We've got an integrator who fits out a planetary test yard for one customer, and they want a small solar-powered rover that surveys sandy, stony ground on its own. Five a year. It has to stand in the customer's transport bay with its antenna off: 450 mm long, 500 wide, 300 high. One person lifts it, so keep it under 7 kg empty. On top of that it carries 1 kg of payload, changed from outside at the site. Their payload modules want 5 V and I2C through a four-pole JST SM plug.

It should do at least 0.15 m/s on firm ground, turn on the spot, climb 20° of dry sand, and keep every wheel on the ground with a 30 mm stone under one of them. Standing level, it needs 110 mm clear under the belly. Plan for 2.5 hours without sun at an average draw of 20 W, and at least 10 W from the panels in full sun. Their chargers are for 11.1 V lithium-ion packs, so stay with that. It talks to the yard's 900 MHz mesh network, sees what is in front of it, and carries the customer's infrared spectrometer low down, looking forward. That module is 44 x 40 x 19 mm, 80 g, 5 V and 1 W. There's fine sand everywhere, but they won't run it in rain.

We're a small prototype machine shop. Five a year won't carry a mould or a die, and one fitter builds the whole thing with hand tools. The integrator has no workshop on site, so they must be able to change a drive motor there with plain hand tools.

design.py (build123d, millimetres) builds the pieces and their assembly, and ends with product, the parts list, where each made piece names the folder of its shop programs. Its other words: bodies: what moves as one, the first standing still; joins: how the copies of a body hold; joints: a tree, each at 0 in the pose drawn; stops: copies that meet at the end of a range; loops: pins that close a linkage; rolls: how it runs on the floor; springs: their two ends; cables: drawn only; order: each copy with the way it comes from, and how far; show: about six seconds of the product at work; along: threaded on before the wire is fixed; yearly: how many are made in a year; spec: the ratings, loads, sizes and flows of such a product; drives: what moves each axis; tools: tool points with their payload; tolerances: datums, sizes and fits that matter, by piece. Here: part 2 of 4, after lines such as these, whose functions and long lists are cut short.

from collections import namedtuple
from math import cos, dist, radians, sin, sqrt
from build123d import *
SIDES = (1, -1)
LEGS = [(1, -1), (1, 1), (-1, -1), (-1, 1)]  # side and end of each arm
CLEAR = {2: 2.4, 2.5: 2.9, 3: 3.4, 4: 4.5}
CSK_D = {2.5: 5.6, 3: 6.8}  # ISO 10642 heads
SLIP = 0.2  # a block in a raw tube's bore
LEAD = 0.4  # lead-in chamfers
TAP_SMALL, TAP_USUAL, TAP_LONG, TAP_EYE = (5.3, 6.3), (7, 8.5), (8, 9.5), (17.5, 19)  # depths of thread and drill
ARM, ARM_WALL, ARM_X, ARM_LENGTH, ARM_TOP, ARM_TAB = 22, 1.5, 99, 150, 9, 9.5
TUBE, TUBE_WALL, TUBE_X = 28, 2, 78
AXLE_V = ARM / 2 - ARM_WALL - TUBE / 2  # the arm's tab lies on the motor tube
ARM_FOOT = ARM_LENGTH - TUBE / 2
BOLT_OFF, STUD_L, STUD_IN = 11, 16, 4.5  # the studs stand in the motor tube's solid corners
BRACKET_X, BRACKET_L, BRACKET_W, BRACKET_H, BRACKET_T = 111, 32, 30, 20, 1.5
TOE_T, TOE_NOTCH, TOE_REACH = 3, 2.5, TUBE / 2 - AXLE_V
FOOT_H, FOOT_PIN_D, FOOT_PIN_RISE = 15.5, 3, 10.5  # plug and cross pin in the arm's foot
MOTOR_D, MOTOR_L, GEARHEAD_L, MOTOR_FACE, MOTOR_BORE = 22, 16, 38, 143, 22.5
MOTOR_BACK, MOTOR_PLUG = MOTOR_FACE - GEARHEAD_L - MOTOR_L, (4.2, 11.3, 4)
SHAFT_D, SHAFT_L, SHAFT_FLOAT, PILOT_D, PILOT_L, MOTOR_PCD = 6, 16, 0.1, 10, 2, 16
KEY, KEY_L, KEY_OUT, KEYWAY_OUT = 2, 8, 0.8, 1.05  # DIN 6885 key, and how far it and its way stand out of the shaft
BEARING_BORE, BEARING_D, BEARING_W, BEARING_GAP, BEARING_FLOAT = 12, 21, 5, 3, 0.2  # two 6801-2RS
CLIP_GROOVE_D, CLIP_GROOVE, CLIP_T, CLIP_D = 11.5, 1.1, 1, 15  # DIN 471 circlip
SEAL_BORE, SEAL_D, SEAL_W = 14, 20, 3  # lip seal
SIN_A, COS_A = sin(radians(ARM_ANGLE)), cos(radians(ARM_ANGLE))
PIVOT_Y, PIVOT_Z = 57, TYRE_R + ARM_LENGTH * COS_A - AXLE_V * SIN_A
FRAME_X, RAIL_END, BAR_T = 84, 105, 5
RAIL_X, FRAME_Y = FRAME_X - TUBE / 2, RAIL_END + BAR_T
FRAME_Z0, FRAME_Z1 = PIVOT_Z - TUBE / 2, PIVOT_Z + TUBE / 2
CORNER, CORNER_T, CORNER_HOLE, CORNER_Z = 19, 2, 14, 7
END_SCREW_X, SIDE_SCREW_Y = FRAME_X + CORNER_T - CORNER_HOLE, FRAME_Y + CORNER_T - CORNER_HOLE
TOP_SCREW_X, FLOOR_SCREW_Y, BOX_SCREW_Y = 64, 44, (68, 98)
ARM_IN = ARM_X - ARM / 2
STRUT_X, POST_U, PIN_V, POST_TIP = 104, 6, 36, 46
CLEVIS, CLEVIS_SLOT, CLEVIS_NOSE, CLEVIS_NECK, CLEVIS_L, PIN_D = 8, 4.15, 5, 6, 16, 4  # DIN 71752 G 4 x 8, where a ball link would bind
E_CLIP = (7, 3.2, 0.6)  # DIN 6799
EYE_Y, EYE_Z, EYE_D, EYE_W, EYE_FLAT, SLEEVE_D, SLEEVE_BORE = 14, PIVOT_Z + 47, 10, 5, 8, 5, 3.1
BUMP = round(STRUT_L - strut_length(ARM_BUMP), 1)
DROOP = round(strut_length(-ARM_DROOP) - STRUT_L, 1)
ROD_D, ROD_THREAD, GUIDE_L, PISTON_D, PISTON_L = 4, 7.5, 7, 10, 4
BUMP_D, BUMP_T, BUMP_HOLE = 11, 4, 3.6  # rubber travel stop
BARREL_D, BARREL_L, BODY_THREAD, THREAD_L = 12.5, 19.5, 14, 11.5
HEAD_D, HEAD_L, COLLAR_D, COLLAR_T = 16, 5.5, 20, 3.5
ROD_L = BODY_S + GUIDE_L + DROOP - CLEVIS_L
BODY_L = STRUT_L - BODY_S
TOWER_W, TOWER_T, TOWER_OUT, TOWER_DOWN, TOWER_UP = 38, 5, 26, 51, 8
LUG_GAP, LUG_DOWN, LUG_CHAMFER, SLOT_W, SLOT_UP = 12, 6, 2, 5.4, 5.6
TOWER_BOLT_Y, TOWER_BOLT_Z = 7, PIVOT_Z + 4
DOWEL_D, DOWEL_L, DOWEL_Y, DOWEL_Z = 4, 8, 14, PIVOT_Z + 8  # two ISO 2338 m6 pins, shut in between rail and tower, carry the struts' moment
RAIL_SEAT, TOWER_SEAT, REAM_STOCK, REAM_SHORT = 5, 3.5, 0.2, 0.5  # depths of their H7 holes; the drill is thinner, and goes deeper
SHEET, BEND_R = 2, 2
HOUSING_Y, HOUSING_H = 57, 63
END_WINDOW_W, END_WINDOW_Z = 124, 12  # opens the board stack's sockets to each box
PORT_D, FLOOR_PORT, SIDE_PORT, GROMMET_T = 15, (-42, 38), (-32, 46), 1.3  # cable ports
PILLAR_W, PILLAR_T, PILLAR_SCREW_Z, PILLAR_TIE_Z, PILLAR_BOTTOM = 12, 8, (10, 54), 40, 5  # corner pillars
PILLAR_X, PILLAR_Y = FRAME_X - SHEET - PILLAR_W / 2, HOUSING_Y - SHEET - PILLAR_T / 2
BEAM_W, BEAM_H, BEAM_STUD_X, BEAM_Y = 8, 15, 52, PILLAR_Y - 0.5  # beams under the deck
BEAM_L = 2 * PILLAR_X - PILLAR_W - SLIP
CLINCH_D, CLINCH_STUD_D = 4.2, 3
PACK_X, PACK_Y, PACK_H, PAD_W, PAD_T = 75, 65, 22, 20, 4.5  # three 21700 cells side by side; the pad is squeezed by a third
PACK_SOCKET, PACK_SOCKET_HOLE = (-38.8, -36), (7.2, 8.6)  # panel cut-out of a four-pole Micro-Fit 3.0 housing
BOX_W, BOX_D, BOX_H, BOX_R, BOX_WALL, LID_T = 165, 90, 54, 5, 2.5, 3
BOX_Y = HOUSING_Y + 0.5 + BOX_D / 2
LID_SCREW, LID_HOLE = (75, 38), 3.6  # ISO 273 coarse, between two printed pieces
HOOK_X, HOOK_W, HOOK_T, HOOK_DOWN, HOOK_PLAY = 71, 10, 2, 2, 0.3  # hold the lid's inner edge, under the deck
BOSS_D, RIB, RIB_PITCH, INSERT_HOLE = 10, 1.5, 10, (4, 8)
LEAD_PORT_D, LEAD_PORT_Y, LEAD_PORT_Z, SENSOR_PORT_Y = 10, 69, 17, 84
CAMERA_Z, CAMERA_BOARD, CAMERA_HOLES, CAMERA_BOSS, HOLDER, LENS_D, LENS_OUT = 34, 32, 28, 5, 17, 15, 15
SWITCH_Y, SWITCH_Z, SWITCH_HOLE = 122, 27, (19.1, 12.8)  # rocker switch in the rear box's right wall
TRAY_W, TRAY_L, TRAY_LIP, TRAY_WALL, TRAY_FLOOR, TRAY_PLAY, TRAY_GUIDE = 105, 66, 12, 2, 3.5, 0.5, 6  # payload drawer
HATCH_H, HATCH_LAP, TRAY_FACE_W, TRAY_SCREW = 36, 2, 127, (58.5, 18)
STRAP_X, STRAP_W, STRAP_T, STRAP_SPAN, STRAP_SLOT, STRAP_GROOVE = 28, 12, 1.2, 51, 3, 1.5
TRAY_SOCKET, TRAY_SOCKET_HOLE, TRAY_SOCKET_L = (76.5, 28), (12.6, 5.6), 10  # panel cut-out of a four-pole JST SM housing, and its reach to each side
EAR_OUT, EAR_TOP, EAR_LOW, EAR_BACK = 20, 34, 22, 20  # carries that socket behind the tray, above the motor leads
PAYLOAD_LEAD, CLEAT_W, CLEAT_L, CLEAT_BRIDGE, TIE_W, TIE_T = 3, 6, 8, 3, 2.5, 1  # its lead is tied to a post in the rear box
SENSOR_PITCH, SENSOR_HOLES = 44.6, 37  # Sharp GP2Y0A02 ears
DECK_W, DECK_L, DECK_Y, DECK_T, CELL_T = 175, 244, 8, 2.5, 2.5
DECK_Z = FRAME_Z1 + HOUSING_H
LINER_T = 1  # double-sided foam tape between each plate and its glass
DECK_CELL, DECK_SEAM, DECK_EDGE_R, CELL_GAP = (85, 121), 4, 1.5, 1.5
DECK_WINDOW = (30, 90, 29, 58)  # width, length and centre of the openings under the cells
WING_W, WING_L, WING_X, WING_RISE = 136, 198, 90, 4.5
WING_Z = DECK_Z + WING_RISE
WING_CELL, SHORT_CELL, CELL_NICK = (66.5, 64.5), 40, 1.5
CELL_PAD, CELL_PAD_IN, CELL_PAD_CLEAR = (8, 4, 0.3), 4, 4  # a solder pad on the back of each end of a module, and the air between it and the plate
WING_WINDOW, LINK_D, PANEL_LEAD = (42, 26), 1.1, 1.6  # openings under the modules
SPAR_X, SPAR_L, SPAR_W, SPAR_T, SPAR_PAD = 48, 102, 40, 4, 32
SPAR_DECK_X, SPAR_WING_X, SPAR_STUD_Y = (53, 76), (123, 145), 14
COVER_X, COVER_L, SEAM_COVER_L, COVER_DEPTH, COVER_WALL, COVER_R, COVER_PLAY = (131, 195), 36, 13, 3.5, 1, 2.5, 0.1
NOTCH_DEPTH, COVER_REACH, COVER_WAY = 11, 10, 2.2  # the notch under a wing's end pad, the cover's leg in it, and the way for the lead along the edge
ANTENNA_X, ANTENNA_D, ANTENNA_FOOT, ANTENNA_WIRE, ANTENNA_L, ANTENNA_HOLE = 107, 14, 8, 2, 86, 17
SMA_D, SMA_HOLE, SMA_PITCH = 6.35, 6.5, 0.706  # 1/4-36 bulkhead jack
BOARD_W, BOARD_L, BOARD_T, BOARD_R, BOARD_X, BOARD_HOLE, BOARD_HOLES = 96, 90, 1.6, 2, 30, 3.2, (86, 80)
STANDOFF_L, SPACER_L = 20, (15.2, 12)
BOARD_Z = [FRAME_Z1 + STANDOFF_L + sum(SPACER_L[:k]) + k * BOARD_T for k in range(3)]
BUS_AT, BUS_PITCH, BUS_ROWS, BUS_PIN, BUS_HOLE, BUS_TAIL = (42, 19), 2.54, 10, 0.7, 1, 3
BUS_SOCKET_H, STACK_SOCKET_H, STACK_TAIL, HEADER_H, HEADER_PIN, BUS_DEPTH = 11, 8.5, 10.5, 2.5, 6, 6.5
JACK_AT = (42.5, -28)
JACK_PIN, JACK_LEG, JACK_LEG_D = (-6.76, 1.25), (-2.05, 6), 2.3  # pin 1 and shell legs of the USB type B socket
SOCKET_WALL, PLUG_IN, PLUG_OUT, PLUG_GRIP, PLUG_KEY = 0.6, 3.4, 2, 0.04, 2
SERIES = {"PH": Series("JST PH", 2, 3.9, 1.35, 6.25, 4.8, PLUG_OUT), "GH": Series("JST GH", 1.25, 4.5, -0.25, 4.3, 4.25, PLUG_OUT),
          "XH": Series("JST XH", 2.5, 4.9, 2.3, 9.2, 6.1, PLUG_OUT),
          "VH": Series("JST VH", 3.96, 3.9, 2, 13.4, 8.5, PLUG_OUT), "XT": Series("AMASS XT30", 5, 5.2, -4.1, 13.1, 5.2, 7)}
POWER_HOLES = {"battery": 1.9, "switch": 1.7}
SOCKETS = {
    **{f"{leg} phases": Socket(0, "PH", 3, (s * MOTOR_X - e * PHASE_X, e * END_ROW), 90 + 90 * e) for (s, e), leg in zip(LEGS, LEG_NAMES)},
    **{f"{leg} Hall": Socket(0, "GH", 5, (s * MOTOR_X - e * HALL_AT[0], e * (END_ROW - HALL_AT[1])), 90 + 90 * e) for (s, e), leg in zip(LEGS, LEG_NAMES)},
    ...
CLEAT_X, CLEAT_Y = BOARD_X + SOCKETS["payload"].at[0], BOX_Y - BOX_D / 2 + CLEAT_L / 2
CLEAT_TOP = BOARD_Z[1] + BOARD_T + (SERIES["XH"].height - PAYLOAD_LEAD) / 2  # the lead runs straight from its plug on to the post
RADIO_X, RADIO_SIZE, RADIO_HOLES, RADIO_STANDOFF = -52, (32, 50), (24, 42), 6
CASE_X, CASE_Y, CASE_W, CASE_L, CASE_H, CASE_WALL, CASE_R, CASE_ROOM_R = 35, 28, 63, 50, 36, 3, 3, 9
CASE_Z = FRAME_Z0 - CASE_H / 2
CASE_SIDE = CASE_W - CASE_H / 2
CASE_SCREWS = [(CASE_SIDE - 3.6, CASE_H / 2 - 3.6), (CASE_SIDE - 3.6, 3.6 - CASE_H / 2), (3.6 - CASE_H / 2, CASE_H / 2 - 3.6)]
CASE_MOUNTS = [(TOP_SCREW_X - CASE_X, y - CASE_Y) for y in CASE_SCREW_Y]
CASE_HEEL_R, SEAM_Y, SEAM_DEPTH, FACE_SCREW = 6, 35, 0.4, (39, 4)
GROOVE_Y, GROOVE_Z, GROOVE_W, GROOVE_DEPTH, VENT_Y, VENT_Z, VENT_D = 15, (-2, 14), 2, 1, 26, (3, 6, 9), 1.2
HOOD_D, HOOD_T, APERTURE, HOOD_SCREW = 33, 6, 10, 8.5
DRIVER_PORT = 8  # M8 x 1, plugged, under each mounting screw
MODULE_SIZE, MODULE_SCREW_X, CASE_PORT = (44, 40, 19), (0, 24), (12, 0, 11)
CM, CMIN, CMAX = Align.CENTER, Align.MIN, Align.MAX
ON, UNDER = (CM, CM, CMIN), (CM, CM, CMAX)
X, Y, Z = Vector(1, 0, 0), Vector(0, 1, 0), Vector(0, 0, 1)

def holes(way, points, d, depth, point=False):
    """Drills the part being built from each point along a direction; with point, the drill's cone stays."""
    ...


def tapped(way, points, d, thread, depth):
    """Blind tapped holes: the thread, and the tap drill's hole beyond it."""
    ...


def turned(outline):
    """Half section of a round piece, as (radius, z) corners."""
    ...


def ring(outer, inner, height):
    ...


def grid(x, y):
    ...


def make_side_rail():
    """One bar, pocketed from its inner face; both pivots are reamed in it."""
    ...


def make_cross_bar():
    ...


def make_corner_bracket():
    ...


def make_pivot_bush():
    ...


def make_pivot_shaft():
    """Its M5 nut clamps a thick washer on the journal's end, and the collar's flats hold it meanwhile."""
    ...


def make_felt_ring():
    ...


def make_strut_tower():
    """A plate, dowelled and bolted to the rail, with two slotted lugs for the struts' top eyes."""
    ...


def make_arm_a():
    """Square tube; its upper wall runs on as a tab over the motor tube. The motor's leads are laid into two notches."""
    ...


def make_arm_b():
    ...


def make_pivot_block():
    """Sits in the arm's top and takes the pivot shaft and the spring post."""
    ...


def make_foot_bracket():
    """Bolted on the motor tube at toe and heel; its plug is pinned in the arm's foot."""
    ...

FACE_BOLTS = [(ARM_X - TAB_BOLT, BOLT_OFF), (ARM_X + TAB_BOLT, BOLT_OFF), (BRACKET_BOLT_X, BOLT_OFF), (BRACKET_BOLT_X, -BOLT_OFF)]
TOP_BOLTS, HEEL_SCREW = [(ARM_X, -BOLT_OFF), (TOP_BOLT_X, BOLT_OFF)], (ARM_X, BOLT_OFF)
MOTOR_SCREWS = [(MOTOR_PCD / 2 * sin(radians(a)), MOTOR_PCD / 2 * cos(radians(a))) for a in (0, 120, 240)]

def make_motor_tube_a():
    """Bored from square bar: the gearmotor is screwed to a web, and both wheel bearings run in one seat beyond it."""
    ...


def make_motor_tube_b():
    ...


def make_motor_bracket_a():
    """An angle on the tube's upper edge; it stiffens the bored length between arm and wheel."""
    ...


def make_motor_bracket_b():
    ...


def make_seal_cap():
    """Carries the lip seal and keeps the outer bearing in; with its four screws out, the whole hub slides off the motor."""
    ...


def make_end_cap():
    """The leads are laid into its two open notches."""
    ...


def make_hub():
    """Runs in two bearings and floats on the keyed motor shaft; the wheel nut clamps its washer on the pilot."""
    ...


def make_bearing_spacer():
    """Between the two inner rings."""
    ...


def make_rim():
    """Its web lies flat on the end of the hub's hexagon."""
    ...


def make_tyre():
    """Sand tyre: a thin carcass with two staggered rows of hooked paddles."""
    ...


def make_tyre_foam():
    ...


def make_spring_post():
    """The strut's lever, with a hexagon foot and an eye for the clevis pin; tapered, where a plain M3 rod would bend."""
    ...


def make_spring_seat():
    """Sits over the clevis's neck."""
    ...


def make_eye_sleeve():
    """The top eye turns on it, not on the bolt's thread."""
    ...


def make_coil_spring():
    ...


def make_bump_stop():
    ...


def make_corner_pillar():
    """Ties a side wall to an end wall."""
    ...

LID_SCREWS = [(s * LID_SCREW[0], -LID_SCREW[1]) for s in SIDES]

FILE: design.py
def box_shell():
    """Either box, its outer wall toward -y: bosses and slots for the lid, ports for the leads, and a window to the housing."""
    height = BOX_H - LID_T
    with BuildPart() as part:
        with BuildSketch():
            RectangleRounded(BOX_W, BOX_D, BOX_R)
        extrude(amount=height)
        fillet(edges().group_by(Axis.Z)[0], 2)
        with BuildSketch(Plane.XY.offset(BOX_WALL)):
            RectangleRounded(BOX_W - 2 * BOX_WALL, BOX_D - 2 * BOX_WALL, BOX_R - BOX_WALL)
            with Locations(*LID_SCREWS):
                RectangleRounded(BOSS_D + 4, BOSS_D + 3, 5, mode=Mode.SUBTRACT)
        extrude(amount=height, mode=Mode.SUBTRACT)
        holes(-Z, [(x, y, height) for x, y in LID_SCREWS], *INSERT_HOLE)
        holes(Z, [(s * TOP_SCREW_X, BOX_Y - y, 0) for s in SIDES for y in BOX_SCREW_Y], CLEAR[3], BOX_WALL)
        holes(X, [(-BOX_W / 2, BOX_Y - LEAD_PORT_Y, LEAD_PORT_Z)], LEAD_PORT_D, BOX_W)
        with Locations((0, BOX_D / 2, END_WINDOW_Z)):
            Box(END_WINDOW_W, 2 * BOX_WALL, height, align=ON, mode=Mode.SUBTRACT)
        with Locations(*[(s * HOOK_X, BOX_D / 2, height - HOOK_DOWN - HOOK_T / 2) for s in SIDES]):
            Box(HOOK_W + 2 * HOOK_PLAY, 2 * BOX_WALL, HOOK_T + 2 * HOOK_PLAY, mode=Mode.SUBTRACT)
    return part.part


CAMERA_SCREWS = [(x, CAMERA_Z + z) for x, z in grid(CAMERA_HOLES / 2, CAMERA_HOLES / 2)]
CAMERA_Y = BOX_WALL + CAMERA_BOSS - BOX_D / 2


def make_front_box():
    with BuildPart() as part:
        add(box_shell())
        with Locations(*[(s * (k * RIB_PITCH - 3), BOX_WALL - BOX_D / 2, BOX_WALL) for s in SIDES for k in range(3, 7)]):
            Box(RIB, RIB, BOX_H - LID_T - BOX_WALL, align=(CM, CMIN, CMIN))
        with BuildSketch(Plane.XZ.offset(-CAMERA_Y)):
            with Locations(*CAMERA_SCREWS):
                Circle(2.7)
        extrude(amount=CAMERA_BOSS)
        holes(-Y, [(x, CAMERA_Y, z) for x, z in CAMERA_SCREWS], 1.7, CAMERA_BOSS + 0.7)
        with Locations((0, -BOX_D / 2, CAMERA_Z - HOLDER / 2 - 0.5)):
            Box(HOLDER + 1, 2 * BOX_WALL, HOLDER + 6, align=ON, mode=Mode.SUBTRACT)
        holes(Z, [(0, BOX_Y - SENSOR_PORT_Y, 0)], LEAD_PORT_D, BOX_WALL)
    return part.part


TRAY_SCREWS = [(s * TRAY_SCREW[0], TRAY_SCREW[1]) for s in SIDES]
STRAPS = [(s * STRAP_X, TRAY_L / 2) for s in SIDES]


def make_rear_box():
    """The payload bay: a drawer runs between two ribs through its back wall, and the main switch stands beside them."""
    back = -BOX_D / 2
    with BuildPart() as part:
        add(box_shell())
        with Locations(*[(s * (TRAY_W / 2 + TRAY_PLAY + RIB / 2), back + BOX_WALL, BOX_WALL) for s in SIDES]):
            Box(RIB, TRAY_L - BOX_WALL, TRAY_GUIDE, align=(CM, CMIN, CMIN))
        with BuildSketch(Plane.XZ.offset(-back)):
            with Locations(*[(x, BOX_WALL + z) for x, z in TRAY_SCREWS]):
                Circle(BOSS_D / 2)
        extrude(amount=-BOSS_D)
        holes(Y, [(x, back, BOX_WALL + z) for x, z in TRAY_SCREWS], *INSERT_HOLE)
        with Locations((0, back, BOX_WALL)):
            Box(TRAY_W + 2 * TRAY_PLAY, BOX_WALL, HATCH_H, align=(CM, CMIN, CMIN), mode=Mode.SUBTRACT)
        with Locations((BOX_W / 2, BOX_Y - SWITCH_Y, SWITCH_Z)):
            Box(2 * BOX_WALL, *SWITCH_HOLE, mode=Mode.SUBTRACT)
        with Locations((-CLEAT_X, BOX_Y - CLEAT_Y, CLEAT_TOP - FRAME_Z1)):
            Box(CLEAT_W, CLEAT_L, CLEAT_TOP - FRAME_Z1 - BOX_WALL, align=UNDER)
            with Locations((0, 0, -CLEAT_BRIDGE)):
                Box(CLEAT_W, TIE_W + 1, TIE_T + 1, align=UNDER, mode=Mode.SUBTRACT)
    return part.part


def make_payload_tray():
    """The payload is strapped into it, and plugged into the socket on its ear, with the drawer out; its face shuts the bay."""
    with BuildPart() as part:
        with BuildSketch(Plane.XZ):
            with Locations((0, HATCH_H / 2)):
                RectangleRounded(TRAY_FACE_W, HATCH_H + 2 * HATCH_LAP, BOX_R)
            with Locations(*TRAY_SCREWS):
                Circle(LID_HOLE / 2, mode=Mode.SUBTRACT)
        extrude(amount=BOX_WALL)
        with BuildSketch():
            Rectangle(TRAY_W, TRAY_L, align=(CM, CMIN))
            chamfer(vertices().group_by(Axis.Y)[-1], 1)
        extrude(amount=TRAY_LIP)
        with Locations((0, 0, TRAY_FLOOR)):
            Box(TRAY_W - 2 * TRAY_WALL, TRAY_L - TRAY_WALL, TRAY_LIP, align=(CM, CMIN, CMIN), mode=Mode.SUBTRACT)
        with Locations(*STRAPS):
            Box(STRAP_W + 1, STRAP_SPAN, STRAP_GROOVE, align=ON, mode=Mode.SUBTRACT)
            with GridLocations(0, STRAP_SPAN + STRAP_SLOT, 1, 2):
                Box(STRAP_W + 1, STRAP_SLOT, TRAY_FLOOR, align=ON, mode=Mode.SUBTRACT)
        with Locations((0, TRAY_L, 0)):
            Box(EAR_BACK, TRAY_WALL, EAR_TOP, align=(CM, CMAX, CMIN))
        with BuildSketch(Plane.YZ):
            Polygon((TRAY_L, 0), (TRAY_L + EAR_OUT / 2, EAR_LOW), (TRAY_L + EAR_OUT, EAR_LOW), (TRAY_L + EAR_OUT, EAR_TOP), (TRAY_L, EAR_TOP), align=None)
            with Locations(TRAY_SOCKET):
                Rectangle(*TRAY_SOCKET_HOLE, mode=Mode.SUBTRACT)
        extrude(amount=TRAY_WALL / 2, both=True)
    return part.part


def make_box_lid():
    """Slides in under the deck until its hooks are in the inner wall; both screws stand clear of the deck."""
    inside = BOX_D / 2 - BOX_WALL - HOOK_PLAY
    with BuildPart() as part:
        with BuildSketch():
            RectangleRounded(BOX_W, BOX_D, BOX_R)
        extrude(amount=LID_T)
        fillet(edges().group_by(Axis.Z)[-1], 1.5)
        with Locations(*[(x, y, LID_T) for x, y in LID_SCREWS]):
            CounterSinkHole(LID_HOLE / 2, CSK_D[3] / 2, counter_sink_angle=90)
        with Locations(*[(s * HOOK_X, inside, 0) for s in SIDES]):
            Box(HOOK_W, BOX_WALL, HOOK_DOWN + HOOK_T, align=(CM, CMAX, CMAX))
            with Locations((0, 0, -HOOK_DOWN)):
                Box(HOOK_W, BOX_WALL, HOOK_T, align=(CM, CMIN, CMAX))
    return part.part


# ================================================================ Solar deck
# Flush clinch studs stand in the plates under the cells; their nuts are all reached from below
BEAM_STUDS = [(x, y - DECK_Y) for x, y in grid(BEAM_STUD_X, BEAM_Y)]
SPAR_STUDS = [p for x in SPAR_DECK_X for p in grid(x, SPAR_STUD_Y)]
WING_STUDS = [(x - WING_X, e * SPAR_STUD_Y) for x in SPAR_WING_X for e in SIDES]
WING_CELLS = [(WING_W / 2 + i * (WING_CELL[0] + CELL_GAP) / 2, j * (WING_CELL[1] + CELL_GAP)) for i in (-1, 1) for j in (0, -1, 1)]


# The string runs back along one column of a wing and forward along the other; these are its pads, and the joints between its rows
PAD_Y, ROW_JOINT = WING_CELL[1] / 2 - CELL_PAD_IN, (WING_CELL[1] + CELL_GAP) / 2
END_PAD_Y, SHORT_X = 2 * ROW_JOINT + PAD_Y, (WING_W - CELL_GAP - SHORT_CELL) / 2
INNER_X, OUTER_X = WING_CELLS[0][0], WING_CELLS[-1][0]


def deck_outline():
    with BuildSketch() as outline:
        RectangleRounded(DECK_W, DECK_L, 1.5)
        with Locations(*grid(*DECK_WINDOW[2:])):
            RectangleRounded(*DECK_WINDOW[:2], 6, mode=Mode.SUBTRACT)
    return outline.sketch


def wing_outline():
    """Open under every solder pad: a window at each joint between two rows, and a notch at each end of a column."""
    width, length = CELL_PAD[0] + 2 * CELL_PAD_CLEAR, 2 * (ROW_JOINT - PAD_Y + CELL_PAD_CLEAR) + CELL_PAD[1]
    with BuildSketch() as outline:
        RectangleRounded(WING_W, WING_L, 1.5, align=(CMIN, CM))
        with Locations(*WING_CELLS[1:]):
            RectangleRounded(*WING_WINDOW, 6, mode=Mode.SUBTRACT)
        for first, last in (INNER_X, SHORT_X), (OUTER_X, OUTER_X):
            with Locations(*[((first + last) / 2, e * ROW_JOINT) for e in SIDES]):
                RectangleRounded(last - first + width, length, 3, mode=Mode.SUBTRACT)
        with Locations(*[(x - WING_X, e * WING_L / 2) for x in COVER_X for e in SIDES]):
            RectangleRounded(COVER_L + 2 * COVER_PLAY, 2 * NOTCH_DEPTH, NOTCH_DEPTH - COVER_REACH, mode=Mode.SUBTRACT)
    return outline.sketch


def make_deck_liner():
    with BuildPart() as part:
        extrude(deck_outline(), LINER_T)
    return part.part


def make_wing_liner():
    """Bonds the modules, and keeps them off the metal; it is cut back where the antenna stands."""
    with BuildPart() as part:
        extrude(wing_outline(), LINER_T)
        Box(SHORT_X - SHORT_CELL / 2, WING_CELL[1], LINER_T, align=(CMIN, CM, CMIN), mode=Mode.SUBTRACT)
    return part.part


def make_deck_plate():
    with BuildPart() as part:
        extrude(deck_outline(), DECK_T)
        holes(Z, [(x, y, 0) for x, y in BEAM_STUDS + SPAR_STUDS], CLINCH_STUD_D, DECK_T)
    return part.part


def make_wing_plate():
    with BuildPart() as part:
        extrude(wing_outline(), DECK_T)
        holes(Z, [(ANTENNA_X - WING_X, 0, 0)], ANTENNA_HOLE, DECK_T)
        holes(Z, [(x, y, 0) for x, y in WING_STUDS], CLINCH_STUD_D, DECK_T)
    return part.part


def make_wing_bracket():
    """A spar under the deck, with a pad that lifts the wing."""
    with BuildPart() as part:
        with BuildSketch():
            Rectangle(SPAR_L, SPAR_W, align=(CMIN, CM))
        extrude(amount=SPAR_T)
        with BuildSketch():
            with Locations((SPAR_L, 0)):
                Rectangle(SPAR_PAD, SPAR_W, align=(CMAX, CM))
        extrude(amount=SPAR_T + WING_RISE)
        holes(Z, [(x - SPAR_X, e * SPAR_STUD_Y, 0) for x in SPAR_DECK_X + SPAR_WING_X for e in SIDES], CLEAR[3], SPAR_T + WING_RISE)
        holes(Z, [(ANTENNA_X - SPAR_X, 0, 0)], SMA_HOLE, SPAR_T)
    return part.part


BEAM_SCREW = (PILLAR_Y - BEAM_Y, PILLAR_SCREW_Z[1] - HOUSING_H)


def make_deck_beam():
    """Stiffens the deck and lifts out with it; the housing's upper side screws go into its ends."""
    with BuildPart() as part:
        Box(BEAM_L, BEAM_W, BEAM_H, align=UNDER)
        for s in SIDES:
            tapped(-s * X, [(s * BEAM_L / 2, *BEAM_SCREW)], 3, *TAP_USUAL)
        holes(-Z, [(s * BEAM_STUD_X, 0, 0) for s in SIDES], CLEAR[3], BEAM_H)
    return part.part


GLASS_UP, GLASS_IN = DECK_T + LINER_T, WING_L / 2 - END_PAD_Y - CELL_PAD_IN
PANEL_T = GLASS_UP + CELL_T


def make_terminal_cover():
    """Slides into a wing's front notch, under the string's end pad and round the glass; the lead leaves along its nose, and silicone fills the rest."""
    nose, way = -COVER_WAY - COVER_WALL, GLASS_UP - COVER_WALL
    with BuildPart() as part:
        with BuildSketch(Plane.YZ):
            with Locations((nose, 0)):
                Rectangle(COVER_DEPTH - nose, PANEL_T + COVER_PLAY + COVER_WALL, align=(CMIN, CMIN))
                fillet(vertices().group_by(Axis.X)[0], COVER_R)
            Rectangle(COVER_REACH, COVER_WALL, align=(CMIN, CMIN))
            with Locations((-COVER_WAY, COVER_WALL)):
                SlotOverall(2 * COVER_REACH, way, align=(CMIN, CMIN), mode=Mode.SUBTRACT)
            with Locations((GLASS_IN, GLASS_UP)):
                Rectangle(COVER_REACH, CELL_T + COVER_PLAY, align=(CMIN, CMIN), mode=Mode.SUBTRACT)
        extrude(amount=COVER_L / 2, both=True)
    return part.part


def make_seam_cover():
    """A channel over the deck's rear edge, at the end of the seam."""
    gap = PANEL_T + 2 * COVER_PLAY
    with BuildPart() as part:
        with BuildSketch(Plane.YZ):
            with Locations((-COVER_WALL, 0)):
                RectangleRounded(COVER_DEPTH + COVER_WALL, gap + 2 * COVER_WALL, 0.4, align=(CMIN, CM))
            Rectangle(COVER_DEPTH, gap, align=(CMIN, CM), mode=Mode.SUBTRACT)
        extrude(amount=SEAM_COVER_L / 2, both=True)
    return part.part


# ================================================================ Instrument and boards
def case_outline(inset):
    """Section of the instrument case about the lens axis, or of the room inside it."""
    big = CASE_H / 2 - inset
    with BuildSketch(Plane.XZ) as section:
        with Locations((-big, 0)):
            Rectangle(CASE_W - 2 * inset, 2 * big, align=(CMIN, CM))
        fillet(vertices().sort_by_distance((CASE_SIDE, big, 0))[0], CASE_ROOM_R if inset > 0 else CASE_R)
        fillet(vertices().sort_by_distance((CASE_SIDE, -big, 0))[0], CASE_ROOM_R if inset > 0 else CASE_HEEL_R)
        fillet(vertices().sort_by_distance((-big, big, 0))[0], big - 1 if inset > 0 else CASE_R)
        fillet(vertices().sort_by_distance((-big, -big, 0))[0], big - 1 if inset > 0 else big)
    return section.sketch


HOOD_SCREWS = [(k * HOOD_SCREW, k * HOOD_SCREW) for k in SIDES]


def make_instrument_case():
    with BuildPart() as part:
        extrude(case_outline(0), CASE_L, dir=Y)
        extrude(case_outline(CASE_WALL).moved(Pos(0, CASE_WALL, 0)), CASE_L, dir=Y, mode=Mode.SUBTRACT)
        holes(Y, [(0, 0, 0)], APERTURE, CASE_WALL)
        holes(Y, [(x, 0, z) for x, z in HOOD_SCREWS + [FACE_SCREW]], 2, CASE_WALL)
        tapped(-Y, [(x, CASE_L, z) for x, z in CASE_SCREWS], 2.5, *TAP_SMALL)
        holes(-Z, [(x, y, CASE_H / 2) for x, y in CASE_MOUNTS], CLEAR[3], CASE_WALL)
        holes(Z, [(x, y, -CASE_H / 2) for x, y in CASE_MOUNTS], DRIVER_PORT, CASE_WALL)
        holes(-X, [(CASE_SIDE, VENT_Y, z) for z in VENT_Z], VENT_D, GROOVE_DEPTH, point=True)
        with BuildSketch(Plane.YZ.offset(CASE_SIDE)):
            with Locations((GROOVE_Y, sum(GROOVE_Z) / 2)):
                SlotCenterToCenter(GROOVE_Z[1] - GROOVE_Z[0] - GROOVE_W, GROOVE_W, rotation=90)
        extrude(amount=-GROOVE_DEPTH, mode=Mode.SUBTRACT)
        with Locations((CASE_SIDE, SEAM_Y, 0)):
            Box(SEAM_DEPTH, GROOVE_W, CASE_H, align=(CMAX, CM, CM), mode=Mode.SUBTRACT)
    return part.part


COVER_PROUD = 2


def make_instrument_cover():
    with BuildPart() as part:
        extrude(case_outline(0), SHEET, dir=Y)
        with Locations((CASE_SIDE - CASE_HEEL_R, 0, 0)):
            Box(CASE_HEEL_R + COVER_PROUD, SHEET, CASE_H, align=(CMIN, CMIN, CM))
        holes(Y, [(x, 0, z) for x, z in CASE_SCREWS + [(x, 0) for x in MODULE_SCREW_X]], CLEAR[2.5], SHEET)
        holes(Y, [(CASE_PORT[0], 0, CASE_PORT[1])], CASE_PORT[2], SHEET)
    return part.part


HOOD_SKIN = [(HOOD_D / 2, 0), (HOOD_D / 2, HOOD_T - 1), (HOOD_D / 2 - 1, HOOD_T)]


def make_lens_hood():
    with BuildPart() as part:
        revolve(turned([(APERTURE / 2, 0), *HOOD_SKIN, (APERTURE / 2, HOOD_T)]), Axis.Z)
        holes(Z, [(x, y, 0) for x, y in HOOD_SCREWS], CLEAR[2], HOOD_T)
    return part.part


def stack_board():
    with BuildPart() as part:
        with BuildSketch():
            RectangleRounded(BOARD_W, BOARD_L, BOARD_R)
            with GridLocations(*BOARD_HOLES, 2, 2):
                Circle(BOARD_HOLE / 2, mode=Mode.SUBTRACT)
            with Locations(BUS_AT), GridLocations(BUS_PITCH, BUS_PITCH, 2, BUS_ROWS):
                Circle(BUS_HOLE / 2, mode=Mode.SUBTRACT)
        extrude(amount=BOARD_T)
    return part.part


def make_drive_board():
    return stack_board()


def make_computer_board():
    with BuildPart() as part:
        add(stack_board())
        holes(Z, [(JACK_AT[0] + JACK_LEG[0], JACK_AT[1] + k * JACK_LEG[1], 0) for k in SIDES], JACK_LEG_D, BOARD_T)
    return part.part


def make_power_board():
    with BuildPart() as part:
        add(stack_board())
        for name, d in POWER_HOLES.items():
            (x, y), pitch = SOCKETS[name].at, SERIES[SOCKETS[name].series].pitch
            holes(Z, [(x, y + k * pitch / 2, 0) for k in SIDES], d, BOARD_T)
    return part.part


# ================================================================ Bought units
def make_gearmotor():
    """22 mm brushless motor with Hall sensors and a 250:1 planetary head; its socket is in its back."""
    r, back = MOTOR_D / 2, MOTOR_BACK - MOTOR_FACE
    with BuildPart() as part:
        revolve(turned([(0, back), (r - 0.2, back), (r - 0.2, -GEARHEAD_L), (r, -GEARHEAD_L), (r, 0),
                        (PILOT_D / 2 - 0.02, 0), (PILOT_D / 2 - 0.02, PILOT_L), (0, PILOT_L)]), Axis.Z)
        holes(-Z, [(0, 0, PILOT_L)], SHAFT_D + 0.04, PILOT_L + 8.1)
        holes(-Z, [(x, y, 0) for x, y in MOTOR_SCREWS], 2, 4.5)
        with Locations((0, 0, back)):
            Box(*MOTOR_PLUG, align=ON, mode=Mode.SUBTRACT)
    return part.part


def make_gearmotor_shaft():
    """With its key."""
    with BuildPart() as part:
        with Locations((0, 0, -8)):
            Cylinder(SHAFT_D / 2 - 0.01, SHAFT_L + 8, align=ON)
        with BuildSketch(Plane.YZ):
            with Locations((0, SHAFT_L - 1 - KEY_L / 2)):
                SlotOverall(KEY_L, KEY - 0.02, rotation=90)
        extrude(amount=SHAFT_D / 2 + KEY_OUT)
    return part.part


def make_motor_plug():
    with BuildPart() as part:
        Box(MOTOR_PLUG[0] + PLUG_GRIP, *MOTOR_PLUG[1:], align=ON)
        Box(*MOTOR_PLUG[:2], PLUG_OUT, align=UNDER)
    return part.part


def clip(outer, groove, thickness, gap):
    """A circlip or E-clip, open toward +x."""
    with BuildPart() as part:
        with BuildSketch():
            Circle(outer / 2)
            Circle(groove / 2, mode=Mode.SUBTRACT)
            Rectangle(outer, gap, align=(CMIN, CM), mode=Mode.SUBTRACT)
        extrude(amount=thickness)
    return part.part


def make_shaft_seal():
    a, b = SEAL_BORE / 2, SEAL_D / 2
    with BuildPart() as part:
        revolve(turned([(a, 0.6), (a + 1, 0.6), (a + 1.5, SEAL_W - 1.2), (b - 1, SEAL_W - 1.2), (b - 1, 0), (b, 0), (b, SEAL_W), (a + 0.5, SEAL_W), (a, 1.5)]), Axis.Z)
    return part.part


def make_damper_body():
    """Sealed and filled with oil; the piston tops out on the rod guide."""
    with BuildPart() as part:
        with BuildSketch(Plane.XZ):
            with BuildLine():
                Polyline((0, BODY_L + EYE_D / 2), (0, 0), (BARREL_D / 2 - LEAD, 0), (BARREL_D / 2, LEAD), (BARREL_D / 2, BARREL_L), (BODY_THREAD / 2, BARREL_L + 0.75),
                         (BODY_THREAD / 2, BARREL_L + THREAD_L), (HEAD_D / 2, BARREL_L + THREAD_L), (HEAD_D / 2, BARREL_L + THREAD_L + HEAD_L),
                         (EYE_D / 2, BODY_L - 5.5), (EYE_D / 2, BODY_L))
                CenterArc((0, BODY_L), EYE_D / 2, 0, 90)
            make_face()
        revolve(axis=Axis.Z)
        with Locations(*[(k * (EYE_W + HEAD_D) / 2, 0, BODY_L - EYE_FLAT) for k in SIDES]):
            Box(HEAD_D, HEAD_D, HEAD_D, align=ON, mode=Mode.SUBTRACT)
        holes(X, [(-EYE_W / 2, 0, BODY_L)], SLEEVE_D, EYE_W)
        holes(Z, [(0, 0, 0)], ROD_D + 0.05, GUIDE_L)
        holes(Z, [(0, 0, GUIDE_L)], PISTON_D + 0.1, DROOP + PISTON_L + BUMP + BUMP_T)
    return part.part


def make_damper_rod():
    with BuildPart() as part:
        revolve(turned([(0, -ROD_THREAD), (ROD_D / 2, -ROD_THREAD), (ROD_D / 2, ROD_L), (PISTON_D / 2, ROD_L), (PISTON_D / 2, ROD_L + PISTON_L), (0, ROD_L + PISTON_L)]), Axis.Z)
    return part.part


def make_preload_collar():
    with BuildPart() as part:
        add(ring(COLLAR_D, BODY_THREAD, COLLAR_T))
        chamfer(edges().group_by(Axis.Z)[-1].sort_by(SortBy.RADIUS)[-1], LEAD)
    return part.part


def make_clevis():
    with BuildPart() as part:
        with BuildSketch(Plane.YZ):
            with Locations((0, -CLEVIS_NOSE)):
                Rectangle(CLEVIS, CLEVIS_NOSE + CLEVIS_L - CLEVIS_NECK, align=(CM, CMIN))
            fillet(vertices().group_by(Axis.Y)[0], 3)
        extrude(amount=CLEVIS / 2, both=True)
        with Locations((0, 0, CLEVIS_L)):
            Cylinder(CLEVIS / 2 - 0.05, CLEVIS_NECK, align=UNDER)
        Box(CLEVIS_SLOT, CLEVIS, 2 * CLEVIS, mode=Mode.SUBTRACT)
        holes(X, [(-CLEVIS / 2, 0, 0)], PIN_D, CLEVIS)
        holes(-Z, [(0, 0, CLEVIS_L)], ROD_D, CLEVIS_L - CLEVIS)
    return part.part


PIN_GROOVE = CLEVIS + SLIP


def make_clevis_pin():
    r, groove, far = PIN_D / 2 - 0.02, E_CLIP[1] / 2, PIN_GROOVE + E_CLIP[2] + 0.05
    return screw(2 * r, far + 1.2, [(r, -far), (groove, -far), (groove, -PIN_GROOVE), (r, -PIN_GROOVE), (r, 0), (3, 0), (3, 0.7), (2.7, 1)])


def make_deck_cell():
    """Its rim is rounded, and its two solder pads lie flush in its back, over the plate's window."""
    with BuildPart() as part:
        Box(*DECK_CELL, CELL_T, align=ON)
        fillet(edges().group_by(Axis.Z)[-1], DECK_EDGE_R)
    return part.part


def wing_module(width):
    """Its only live metal is a pad on its back at each end, plus and minus; the bare glass has a nick in each side edge."""
    with BuildPart() as part:
        Box(width, WING_CELL[1], CELL_T, align=ON)
        holes(Z, [(k * width / 2, 0, 0) for k in SIDES], CELL_NICK, CELL_T)
        with Locations(*[(0, e * PAD_Y) for e in SIDES]):
            Box(*CELL_PAD, align=UNDER)
    return part.part


def make_battery():
    with BuildPart() as part:
        with BuildSketch(Plane.YZ):
            SlotOverall(PACK_Y, PACK_H, align=(CM, CMIN))
        extrude(amount=PACK_X / 2, both=True)
        chamfer(edges().filter_by(lambda e: abs(e.center().X) > PACK_X / 2 - 0.1), 1)
    return part.part


def make_battery_pad():
    with BuildPart() as part:
        Box(PACK_X - 8, PAD_W, PAD_T, align=ON)
    return part.part


def make_battery_socket():
    """Snaps into the floor, its mouth downward."""
    w, l = (size - 0.2 for size in PACK_SOCKET_HOLE)
    with BuildPart() as part:
        with Locations((0, 0, 1)):
            Box(w, l, 17)
        Box(w, l + 5, 1.5, align=UNDER)
        with Locations((0, 0, SHEET)):
            Box(3, l + 1.2, 1.5, align=ON)
        with Locations((0, 0, -1.5)):
            Box(w - 1.5, l - 1.5, 6, align=UNDER, mode=Mode.SUBTRACT)
    return part.part


def make_battery_plug():
    w, l = (size - 0.2 for size in PACK_SOCKET_HOLE)
    with BuildPart() as part:
        Box(w - 1.46, l - 1.46, 6, align=ON)
        Box(w, l, 8, align=UNDER)
    return part.part


def make_payload_socket():
    """Snaps into the tray's ear from the side of its lead; z points out of its mouth."""
    w, h = (size - SLIP for size in TRAY_SOCKET_HOLE)
    with BuildPart() as part:
        Box(w, h, 2 * TRAY_SOCKET_L)
        with Locations((0, 0, -TRAY_WALL / 2)):
            Box(w + 3, h, 1.5, align=UNDER)
        with Locations((0, 0, TRAY_WALL / 2)):
            Box(w + 1.2, 3, 1.5, align=ON)
        with Locations((0, 0, TRAY_SOCKET_L)):
            Box(w - 1.5, h - 1.5, 6, align=UNDER, mode=Mode.SUBTRACT)
    return part.part


def make_cable_tie():
    """Drawn shut through the post's eye and over the payload's lead."""
    with BuildPart() as part:
        with BuildSketch(Plane.XZ):
            with Locations((0, (PAYLOAD_LEAD - CLEAT_BRIDGE) / 2)):
                RectangleRounded(CLEAT_W + 2 * TIE_T, CLEAT_BRIDGE + PAYLOAD_LEAD + 2 * TIE_T, TIE_T)
                Rectangle(CLEAT_W, CLEAT_BRIDGE + PAYLOAD_LEAD, mode=Mode.SUBTRACT)
        extrude(amount=TIE_W / 2, both=True)
        with Locations((-CLEAT_W / 2, 0, 0)):
            Box(3.5, 4.5, 4.5, align=(CMAX, CM, CM))
    return part.part


def make_camera():
    """Board camera with an M12 x 0.5 lens; z is its line of sight."""
    front = CAMERA_BOSS + BOX_WALL
    with BuildPart() as part:
        Box(CAMERA_BOARD, CAMERA_BOARD, BOARD_T, align=UNDER)
        with Locations((0, 2.5)):
            Box(HOLDER, HOLDER + 5, front, align=ON)
        revolve(turned([(0, front), (LENS_D / 2, front), (LENS_D / 2, front + 7), (6, front + 7), (6, front + 9), (LENS_D / 2, front + 9),
                        (LENS_D / 2, front + LENS_OUT), (6, front + LENS_OUT), (3, front + LENS_OUT - 2), (0, front + LENS_OUT - 1.2)]), Axis.Z)
        with Locations((0, -8, -BOARD_T)):
            Box(12, 5, 6, align=UNDER)
        holes(-Z, [(x, y, 0) for x, y in grid(CAMERA_HOLES / 2, CAMERA_HOLES / 2)], CLEAR[2], BOARD_T)
    return part.part


def make_range_sensor():
    """Sharp GP2Y0A02; z is its line of sight."""
    with BuildPart() as part:
        with BuildSketch():
            SlotCenterToCenter(SENSOR_HOLES, 7.5)
        extrude(amount=1.5)
        Box(29.5, 13, 13.5, align=ON)
        with BuildSketch():
            with Locations((-9.7, 0), (9.7, 0)):
                RectangleRounded(10.1, 12, 2)
        extrude(amount=21.6)
        with Locations((-9.7, 0, 21.6), (9.7, 0, 21.6)):
            Box(7.5, 9.4, 3, align=UNDER, mode=Mode.SUBTRACT)
        with Locations((-9.7, 0, 18.6), (9.7, 0, 18.6)):
            Cone(3.4, 1.5, 1.5, align=ON)
        with Locations((0, -6.5, 0)):
            Box(10, 3.5, 7, align=(CM, CMAX, CMIN))
        with Locations((0, -10, 3.5)):
            Box(7.8, 3, 4.5, align=(CM, CMIN, CM), mode=Mode.SUBTRACT)
        holes(Z, [(k * SENSOR_HOLES / 2, 0, 0) for k in SIDES], 3.2, 1.5)
    return part.part


def make_sensor_plug():
    with BuildPart() as part:
        Box(7.84, 4.5, 3, align=ON)
        Box(9.6, 5.6, 7, align=UNDER)
    return part.part


def make_antenna():
    """A quarter-wave wire over the metal deck, thin for its shadow's sake; its knurled foot ends level with the wing's glass."""
    with BuildPart() as part:
        Cylinder(ANTENNA_D / 2, ANTENNA_FOOT, align=ON)
        Cylinder(ANTENNA_WIRE / 2, ANTENNA_L, align=ON)
        holes(Z, [(0, 0, 0)], SMA_D, 6)
    return part.part


def make_antenna_jack():
    with BuildPart() as part:
        Cylinder(SMA_D / 2, 11.5, align=ON)
        with BuildSketch():
            RegularPolygon(8 / sqrt(3), 6)
        extrude(amount=-2)
        Cylinder(2.5, 8, align=UNDER)
    return part.part


def make_sun_sensor():
    with BuildPart() as part:
        with BuildSketch():
            Rectangle(6, 6)
        extrude(amount=3, taper=20)
    return part.part


def make_radio():
    with BuildPart() as part:
        Box(*RADIO_SIZE, BOARD_T, align=ON)
        with Locations((0, 0, BOARD_T)):
            Box(24, 28, 7, align=ON)
        holes(Z, [(x, y, 0) for x, y in grid(RADIO_HOLES[0] / 2, RADIO_HOLES[1] / 2)], BOARD_HOLE, BOARD_T)
    return part.part


def make_spectrometer():
    """z runs from its back to its lens."""
    with BuildPart() as part:
        with Locations((sum(MODULE_SCREW_X) / 2, 0)):
            Box(MODULE_SIZE[0], MODULE_SIZE[2], MODULE_SIZE[1], align=ON)
        Cylinder(APERTURE / 2 - 0.5, CASE_L + 2, align=ON)
        holes(Z, [(x, 0, 0) for x in MODULE_SCREW_X], 2.5, 6)
    return part.part

def bus_connector(height, tail, socket=True):
    """A body of 2 x 10 contacts on a board, its tails going down through the board; a header has pins in place of sockets."""
    with BuildPart() as part:
        Box(2 * BUS_PITCH, BUS_ROWS * BUS_PITCH, height, align=ON)
        with GridLocations(BUS_PITCH, BUS_PITCH, 2, BUS_ROWS):
            Cylinder(BUS_PIN / 2, tail, align=UNDER)
            with Locations((0, 0, height)):
                if socket:
                    Cylinder((BUS_PIN - PLUG_GRIP) / 2, BUS_DEPTH, align=UNDER, mode=Mode.SUBTRACT)
                else:
                    Cylinder(BUS_PIN / 2, HEADER_PIN, align=ON)
    return part.part


def board_socket(series, poles):
    """Stands on its row of pins, its mouth toward -y, with a keyway in its roof."""
    _, pitch, ends, back, mouth, height, _ = SERIES[series]
    width = pitch * (poles - 1) + ends
    with BuildPart() as part:
        with Locations((0, -mouth, height / 2)):
            Box(width, mouth + back, height, align=(CM, CMIN, CM))
            Box(width - 2 * SOCKET_WALL, PLUG_IN, height - 2 * SOCKET_WALL, align=(CM, CMIN, CM), mode=Mode.SUBTRACT)
            Box(PLUG_KEY + SLIP, PLUG_IN, height, align=(CM, CMIN, CMIN), mode=Mode.SUBTRACT)
    return part.part


def board_plug(series, poles):
    _, pitch, ends, _, mouth, height, out = SERIES[series]
    width = pitch * (poles - 1) + ends
    with BuildPart() as part:
        with Locations((0, -mouth, height / 2)):
            Box(width - SLIP, out, height - SLIP, align=(CM, CMAX, CM))
            Box(width - 2 * SOCKET_WALL + PLUG_GRIP, PLUG_IN, height - 2 * SOCKET_WALL, align=(CM, CMIN, CM))
            Box(PLUG_KEY, PLUG_IN, (height - SLIP) / 2, align=(CM, CMIN, CMIN))
    return part.part


def make_service_jack():
    """USB type B socket, its mouth toward +x."""
    with BuildPart() as part:
        Box(16.4, 12, 11, align=ON)
        with Locations((8.2, 0, 5.5)):
            Box(9, 8.5, 7.8, align=(CMAX, CM, CM), mode=Mode.SUBTRACT)
        with Locations((-1, 0, 5.5)):
            Box(8.5, 5.6, 3.2, align=(CMIN, CM, CM))
    return part.part


def make_main_switch():
    with BuildPart() as part:
        Box(19, 12.7, 11, align=UNDER)
        Box(7.8, 4.8, 17.1, align=UNDER)
        Box(21, 15, 2, align=ON)
        with BuildSketch(Plane.XZ):
            Polygon((-8, 2), (8, 2), (8, 5), (-8, 2.5), align=None)
        extrude(amount=5, both=True)
    return part.part


def make_seam_strip():
    """Sealing profile in the gap between the deck's two rows of cells."""
    with BuildPart() as part:
        Box(DECK_SEAM - 0.2, DECK_L - 1, CELL_T, align=ON)
    return part.part


def make_lid_strip():
    """Foam tape on a deck beam, drawn as the box lid's inner edge squeezes it."""
    with BuildPart() as part:
        Box(END_WINDOW_W - 2 * SLIP, HOUSING_Y + 0.5 - BEAM_Y - BEAM_W / 2, BOX_H - HOUSING_H + BEAM_H, align=(CM, CMIN, CMIN))
    return part.part


def grommet(hole, wall):
    """Slit on one side, so that it goes round leads that have their plugs on."""
    r, t = hole / 2, GROMMET_T
    with BuildPart() as part:
        revolve(turned([(r - t, -t), (r + 1, -t), (r + 1, 0), (r, 0), (r, wall), (r + 1, wall), (r + 1, wall + t), (r - t, wall + t)]), Axis.Z)
    return part.part


def make_notch_edging():
    """Rubber channel round the open notch in the right wall."""
    rise = HOUSING_H - SIDE_PORT[1] - SLIP
    with BuildPart() as part:
        for z, thickness, width in ((-GROMMET_T, GROMMET_T, PORT_D + 2), (0, SHEET, PORT_D), (SHEET, GROMMET_T, PORT_D + 2)):
            with BuildSketch(Plane.XY.offset(z)):
                with Locations((0, rise)):
                    SlotCenterToCenter(2 * rise, width, rotation=90)
                    SlotCenterToCenter(2 * rise, PORT_D - 2 * GROMMET_T, rotation=90, mode=Mode.SUBTRACT)
                    Rectangle(2 * width, rise + width, align=(CM, CMIN), mode=Mode.SUBTRACT)
            extrude(amount=thickness)
    return part.part


def make_payload_strap():
    """Drawn shut round the empty tray's floor."""
    floor = TRAY_FLOOR - STRAP_GROOVE
    with BuildPart() as part:
        with BuildSketch(Plane.YZ):
            with Locations((0, STRAP_GROOVE + floor / 2)):
                RectangleRounded(STRAP_SPAN + 2 * STRAP_T, floor + 2 * STRAP_T, STRAP_T)
                Rectangle(STRAP_SPAN, floor, mode=Mode.SUBTRACT)
        extrude(amount=STRAP_W / 2, both=True)
    return part.part


# ================================================================ Standard parts
FLATS = {2.5: 5, 3: 5.5, 4: 7, 5: 8}


def screw(d, length, head):
    """A shank toward -z under a turned head, given as (radius, z) corners."""
    with BuildPart() as part:
        revolve(turned([(0, -length), (d / 2, -length), *head, (0, head[-1][1])]), Axis.Z)
    return part.part


def pan_screw(d, length):
    r, h = {2: (2, 1.6), 2.2: (2.1, 1.8), 2.5: (2.5, 2.1), 3: (2.8, 2.4)}[d]
    return screw(d, length, [(d / 2, 0), (r, 0), (r, 0.45 * h), (0.58 * r, h)])


def cap_screw(d, length):
    r = {2: 1.9, 2.5: 2.25, 3: 2.75}[d]
    return screw(d, length, [(d / 2, 0), (r, 0), (r, d)])


def set_screw(d, length):
    return screw(d, length, [(d / 2, 0)])


def make_dowel():
    with BuildPart() as part:
        Cylinder(DOWEL_D / 2, DOWEL_L, align=ON)
        chamfer(edges().filter_by(GeomType.CIRCLE), LEAD)
    return part.part


def clinch_stud(length):
    with BuildPart() as part:
        Cylinder(CLINCH_STUD_D / 2, length, align=ON)
    return part.part


def sunk_screw(d, length):
    return screw(d, length, [(d / 2, -0.62 * d), (1.12 * d, 0)])


def hexagon(flats, height, bore=0, shank=None, crown=0):
    """A nut, a lock nut with its crown, a spacer, or a bolt with its shank (diameter, length)."""
    with BuildPart() as part:
        with BuildSketch():
            RegularPolygon(flats / sqrt(3), 6)
        extrude(amount=height)
        if crown:
            Cylinder(0.45 * flats, crown, align=ON)
        if shank:
            Cylinder(shank[0] / 2, shank[1], align=UNDER)
        if bore:
            holes(Z, [(0, 0, 0)], bore, max(height, crown))
    return part.part


def make_clinch_nut():
    with BuildPart() as part:
        revolve(turned([(1.5, -0.9), (CLINCH_D / 2, -0.9), (CLINCH_D / 2, 0), (3.15, 0), (3.15, 1.5), (1.5, 1.5)]), Axis.Z)
    return part.part


def make_heat_insert():
    with BuildPart() as part:
        revolve(turned([(1.5, -6), (2, -6), (2, 0), (1.5, 0)]), Axis.Z)
    return part.part


# ================================================================ Places
def aim(point, way, across=None):
    """A place whose z points along way."""
    across = across or (Y if abs(Vector(way).X) > 0.9 else X)
    return Location(Plane(origin=point, x_dir=across, z_dir=way))


def down(e):
    return Vector(0, e * SIN_A, -COS_A)


def upper(e):
    return Vector(0, e * COS_A, SIN_A)


def on_arm(s, e, x, u=0, v=0):
    return Vector(s * x, e * PIVOT_Y, PIVOT_Z) + down(e) * u + upper(e) * v


def on_axle(s, e, x, up=0, v=0):
    return on_arm(s, e, x, ARM_LENGTH - up, AXLE_V + v)


def along_arm(s, e, point):
    """z up the arm, x outward."""
    return aim(point, -down(e), s * X)


def along_axle(s, e, x):
    """z outward, y out of the arm's upper face."""
    return aim(on_axle(s, e, x), s * X, upper(e).cross(s * X))


def pin_at(s, e):
    return on_arm(s, e, STRUT_X, POST_U, PIN_V)


def eye_at(s, e):
    return Vector(s * STRUT_X, e * EYE_Y, EYE_Z)


def strut_way(s, e):
    return (eye_at(s, e) - pin_at(s, e)).normalized()


def on_strut(s, e, along):
    return aim(pin_at(s, e) + strut_way(s, e) * along, strut_way(s, e))


def tube_studs(s, e, nut):
    """The outer ends of a motor tube's six studs, or their nuts."""
    height = lambda plate: TUBE / 2 + (plate if nut else STUD_L - STUD_IN)
    face = [aim(on_axle(s, e, x, up, height(ARM_WALL)), upper(e)) for x, up in FACE_BOLTS]
    return face + [aim(on_axle(s, e, x, height(plate), v), -down(e)) for (x, v), plate in zip(TOP_BOLTS, (TOE_T, BRACKET_T))]


def on_board(k, at, turn=0):
    return Location((BOARD_X + at[0], at[1], BOARD_Z[k] + BOARD_T), (0, 0, turn))


def on_socket(name):
    return on_board(SOCKETS[name].board, SOCKETS[name].at, SOCKETS[name].turn)


def sockets(series, poles):
    """The names of all sockets of one size."""
    return [name for name, socket in SOCKETS.items() if (socket.series, socket.poles) == (series, poles)]


def on_box(e):
    return Location((0, e * BOX_Y, FRAME_Z1), (0, 0, 90 + 90 * e))


def on_wing(s):
    return Location((s * WING_X, DECK_Y, WING_Z), (0, 0, 90 - 90 * s))


HAND_A, HAND_B = [(s, e) for s, e in LEGS if s == e], [(s, e) for s, e in LEGS if s != e]
CASE_AT = Vector(CASE_X, CASE_Y, CASE_Z)
SENSOR_X = [i * SENSOR_PITCH for i in (-1, 0, 1)]
CELL_Z, DECK_CELL_Z = WING_Z + GLASS_UP, DECK_Z + GLASS_UP
SWITCH_FACE = Vector(-BOX_W / 2, SWITCH_Y, FRAME_Z1 + SWITCH_Z)
TRAY_AT = on_box(1) * Pos(0, -BOX_D / 2, BOX_WALL)
PAYLOAD_AT = (TRAY_AT * Pos(0, *TRAY_SOCKET)).position
SOCKET_SIZES = sorted({(socket.series, socket.poles) for socket in SOCKETS.values()})

if __name__ == "__main__":
    rail, bar, corner, bush, felt = make_side_rail(), make_cross_bar(), make_corner_bracket(), make_pivot_bush(), make_felt_ring()
    tower, shaft, block, foot, seal_cap = make_strut_tower(), make_pivot_shaft(), make_pivot_block(), make_foot_bracket(), make_seal_cap()
    arm_a, arm_b, tube_a, tube_b = make_arm_a(), make_arm_b(), make_motor_tube_a(), make_motor_tube_b()
    bracket_a, bracket_b, cap, hub, bearing_spacer = make_motor_bracket_a(), make_motor_bracket_b(), make_end_cap(), make_hub(), make_bearing_spacer()
    motor, motor_shaft, motor_plug, seal = make_gearmotor(), make_gearmotor_shaft(), make_motor_plug(), make_shaft_seal()
    rim, tyre, foam = make_rim(), make_tyre(), make_tyre_foam()
    post, body, rod, seat, collar = make_spring_post(), make_damper_body(), make_damper_rod(), make_spring_seat(), make_preload_collar()
    sleeve, spring, bump, clevis, clevis_pin = make_eye_sleeve(), make_coil_spring(), make_bump_stop(), make_clevis(), make_clevis_pin()
    lid, heat_insert, clinch, strap = make_box_lid(), make_heat_insert(), make_clinch_nut(), make_payload_strap()
    wing, spar, pillar, beam, cover = make_wing_plate(), make_wing_bracket(), make_corner_pillar(), make_deck_beam(), make_terminal_cover()
    sensor, sensor_plug, dowel, wing_liner, lid_strip = make_range_sensor(), make_sensor_plug(), make_dowel(), make_wing_liner(), make_lid_strip()
    socket_of, plug_of = {size: board_socket(*size) for size in SOCKET_SIZES}, {size: board_plug(*size) for size in SOCKET_SIZES}
    deck_cell, wing_cell = make_deck_cell(), wing_module(WING_CELL[0])
    outer_ring, inner_ring = ring(BEARING_D, 15.1, BEARING_W), ring(14.9, BEARING_BORE, BEARING_W)
    circlip, e_clip, foot_pin = clip(CLIP_D, CLIP_GROOVE_D, CLIP_T, 2), clip(*E_CLIP, 2.7), ring(FOOT_PIN_D, 1.8, ARM)
    m3 = {length: pan_screw(3, length) for length in (6, 8, 10, 12, 16, 20)}
    studs = {length: clinch_stud(length) for length in (10, 16, 20)}
    tower_bolt, heel_screw, m2_cap = cap_screw(3, 12), cap_screw(2.5, 20), cap_screw(2, 6)
    m25, m2_long, tapping, sunk25, sunk3 = pan_screw(2.5, 6), pan_screw(2, 10), pan_screw(2.2, 6.5), sunk_screw(2.5, 8), sunk_screw(3, 8)
    tube_stud, eye_bolt, port_plug = set_screw(2.5, STUD_L), hexagon(FLATS[3], 2, shank=(3, 16)), hexagon(10, 3, shank=(8, 3))
    nut25, nut3, nut4, nut5 = hexagon(FLATS[2.5], 2, 2.5), hexagon(FLATS[3], 2.4, 3), hexagon(FLATS[4], 3.2, 4, crown=5), hexagon(FLATS[5], 4.7, 5, crown=6.2)
    washer3, wheel_washer, pivot_washer = ring(7, 3.2, 0.5), ring(12, 4.3, 1), ring(18, 5.5, 2)
    standoff, short_standoff = ring(CLINCH_D, 3, STANDOFF_L), ring(CLINCH_D, 3, RADIO_STANDOFF)
    long_spacer, short_spacer = [hexagon(5, length, 3, shank=(3, 6)) for length in SPACER_L]
    small_grommet = grommet(LEAD_PORT_D, BOX_WALL)
    assembly = Compound(children=[
        *[Location((s * RAIL_X, 0, PIVOT_Z), (0, 0, 90 - 90 * s)) * rail for s in SIDES],  # Side rail
        *[Location((0, e * (RAIL_END + BAR_T / 2), PIVOT_Z)) * bar for e in (-1, 1)],  # Cross bar
        *[aim((s * (FRAME_X + CORNER_T), e * (FRAME_Y + CORNER_T), PIVOT_Z), s * e * Z, -s * X) * corner for s, e in LEGS],  # Corner bracket
        *[aim((s * END_SCREW_X, e * (FRAME_Y + CORNER_T), PIVOT_Z + k * CORNER_Z), e * Y) * m3[12] for s, e in LEGS for k in SIDES],  # End screw
        *[aim((s * (FRAME_X + CORNER_T), e * SIDE_SCREW_Y, PIVOT_Z + k * CORNER_Z), s * X) * m3[8] for s, e in LEGS for k in SIDES],  # Side screw
        *[aim(on_arm(s, e, RAIL_X + k * TUBE / 2), k * s * X) * bush for s, e in LEGS for k in SIDES],  # Pivot bush
        *[aim(on_arm(s, e, RAIL_X + k * TUBE / 2), k * s * X) * felt for s, e in LEGS for k in SIDES],  # Felt ring
        *[Location((s * FRAME_X, 0, EYE_Z), (0, 0, 90 - 90 * s)) * tower for s in SIDES],  # Strut tower
        *[aim((s * (FRAME_X - RAIL_SEAT), e * DOWEL_Y, DOWEL_Z), s * X) * dowel for s, e in LEGS],  # Tower dowel
        *[aim((s * (FRAME_X + TOWER_T), e * TOWER_BOLT_Y, TOWER_BOLT_Z), s * X) * tower_bolt for s, e in LEGS],  # Tower bolt, thread lock
        *[aim((s * (FRAME_X + TOWER_OUT), e * EYE_Y, EYE_Z), s * X) * eye_bolt for s, e in LEGS],  # Eye bolt, thread lock
        *[aim(eye_at(s, e) - s * X * (SLOT_W / 2), s * X) * sleeve for s, e in LEGS],  # Eye sleeve

        *[along_arm(s, e, on_arm(s, e, ARM_X)) * arm_a for s, e in HAND_A],  # Arm A
        *[along_arm(s, e, on_arm(s, e, ARM_X)) * arm_b for s, e in HAND_B],  # Arm B
        *[along_arm(s, e, on_axle(s, e, TUBE_X)) * tube_a for s, e in HAND_A],  # Motor tube A
        *[along_arm(s, e, on_axle(s, e, TUBE_X)) * tube_b for s, e in HAND_B],  # Motor tube B
        *[along_arm(s, e, on_axle(s, e, BRACKET_X)) * bracket_a for s, e in HAND_A],  # Motor bracket A
        *[along_arm(s, e, on_axle(s, e, BRACKET_X)) * bracket_b for s, e in HAND_B],  # Motor bracket B
        *[along_arm(s, e, on_arm(s, e, ARM_X)) * block for s, e in LEGS],  # Pivot block
        *[aim(on_arm(s, e, ARM_X, ARM_FOOT), -down(e), e * X) * foot for s, e in LEGS],  # Foot bracket
        *[aim(on_axle(s, e, HEEL_SCREW[0], TUBE / 2 + FOOT_H, HEEL_SCREW[1]), -down(e)) * heel_screw for s, e in LEGS],  # Heel screw, thread lock
        *[aim(on_arm(s, e, ARM_IN, ARM_FOOT - FOOT_PIN_RISE), s * X) * foot_pin for s, e in LEGS],  # Foot pin
        *[place * tube_stud for s, e in LEGS for place in tube_studs(s, e, False)],  # Tube stud, thread lock
        *[place * nut25 for s, e in LEGS for place in tube_studs(s, e, True)],  # Tube nut, thread lock
        *[aim(on_arm(s, e, ARM_IN), s * X) * shaft for s, e in LEGS],  # Pivot shaft
        *[aim(on_arm(s, e, ARM_IN + ARM), s * X) * m3[16] for s, e in LEGS],  # Pivot screw, thread lock
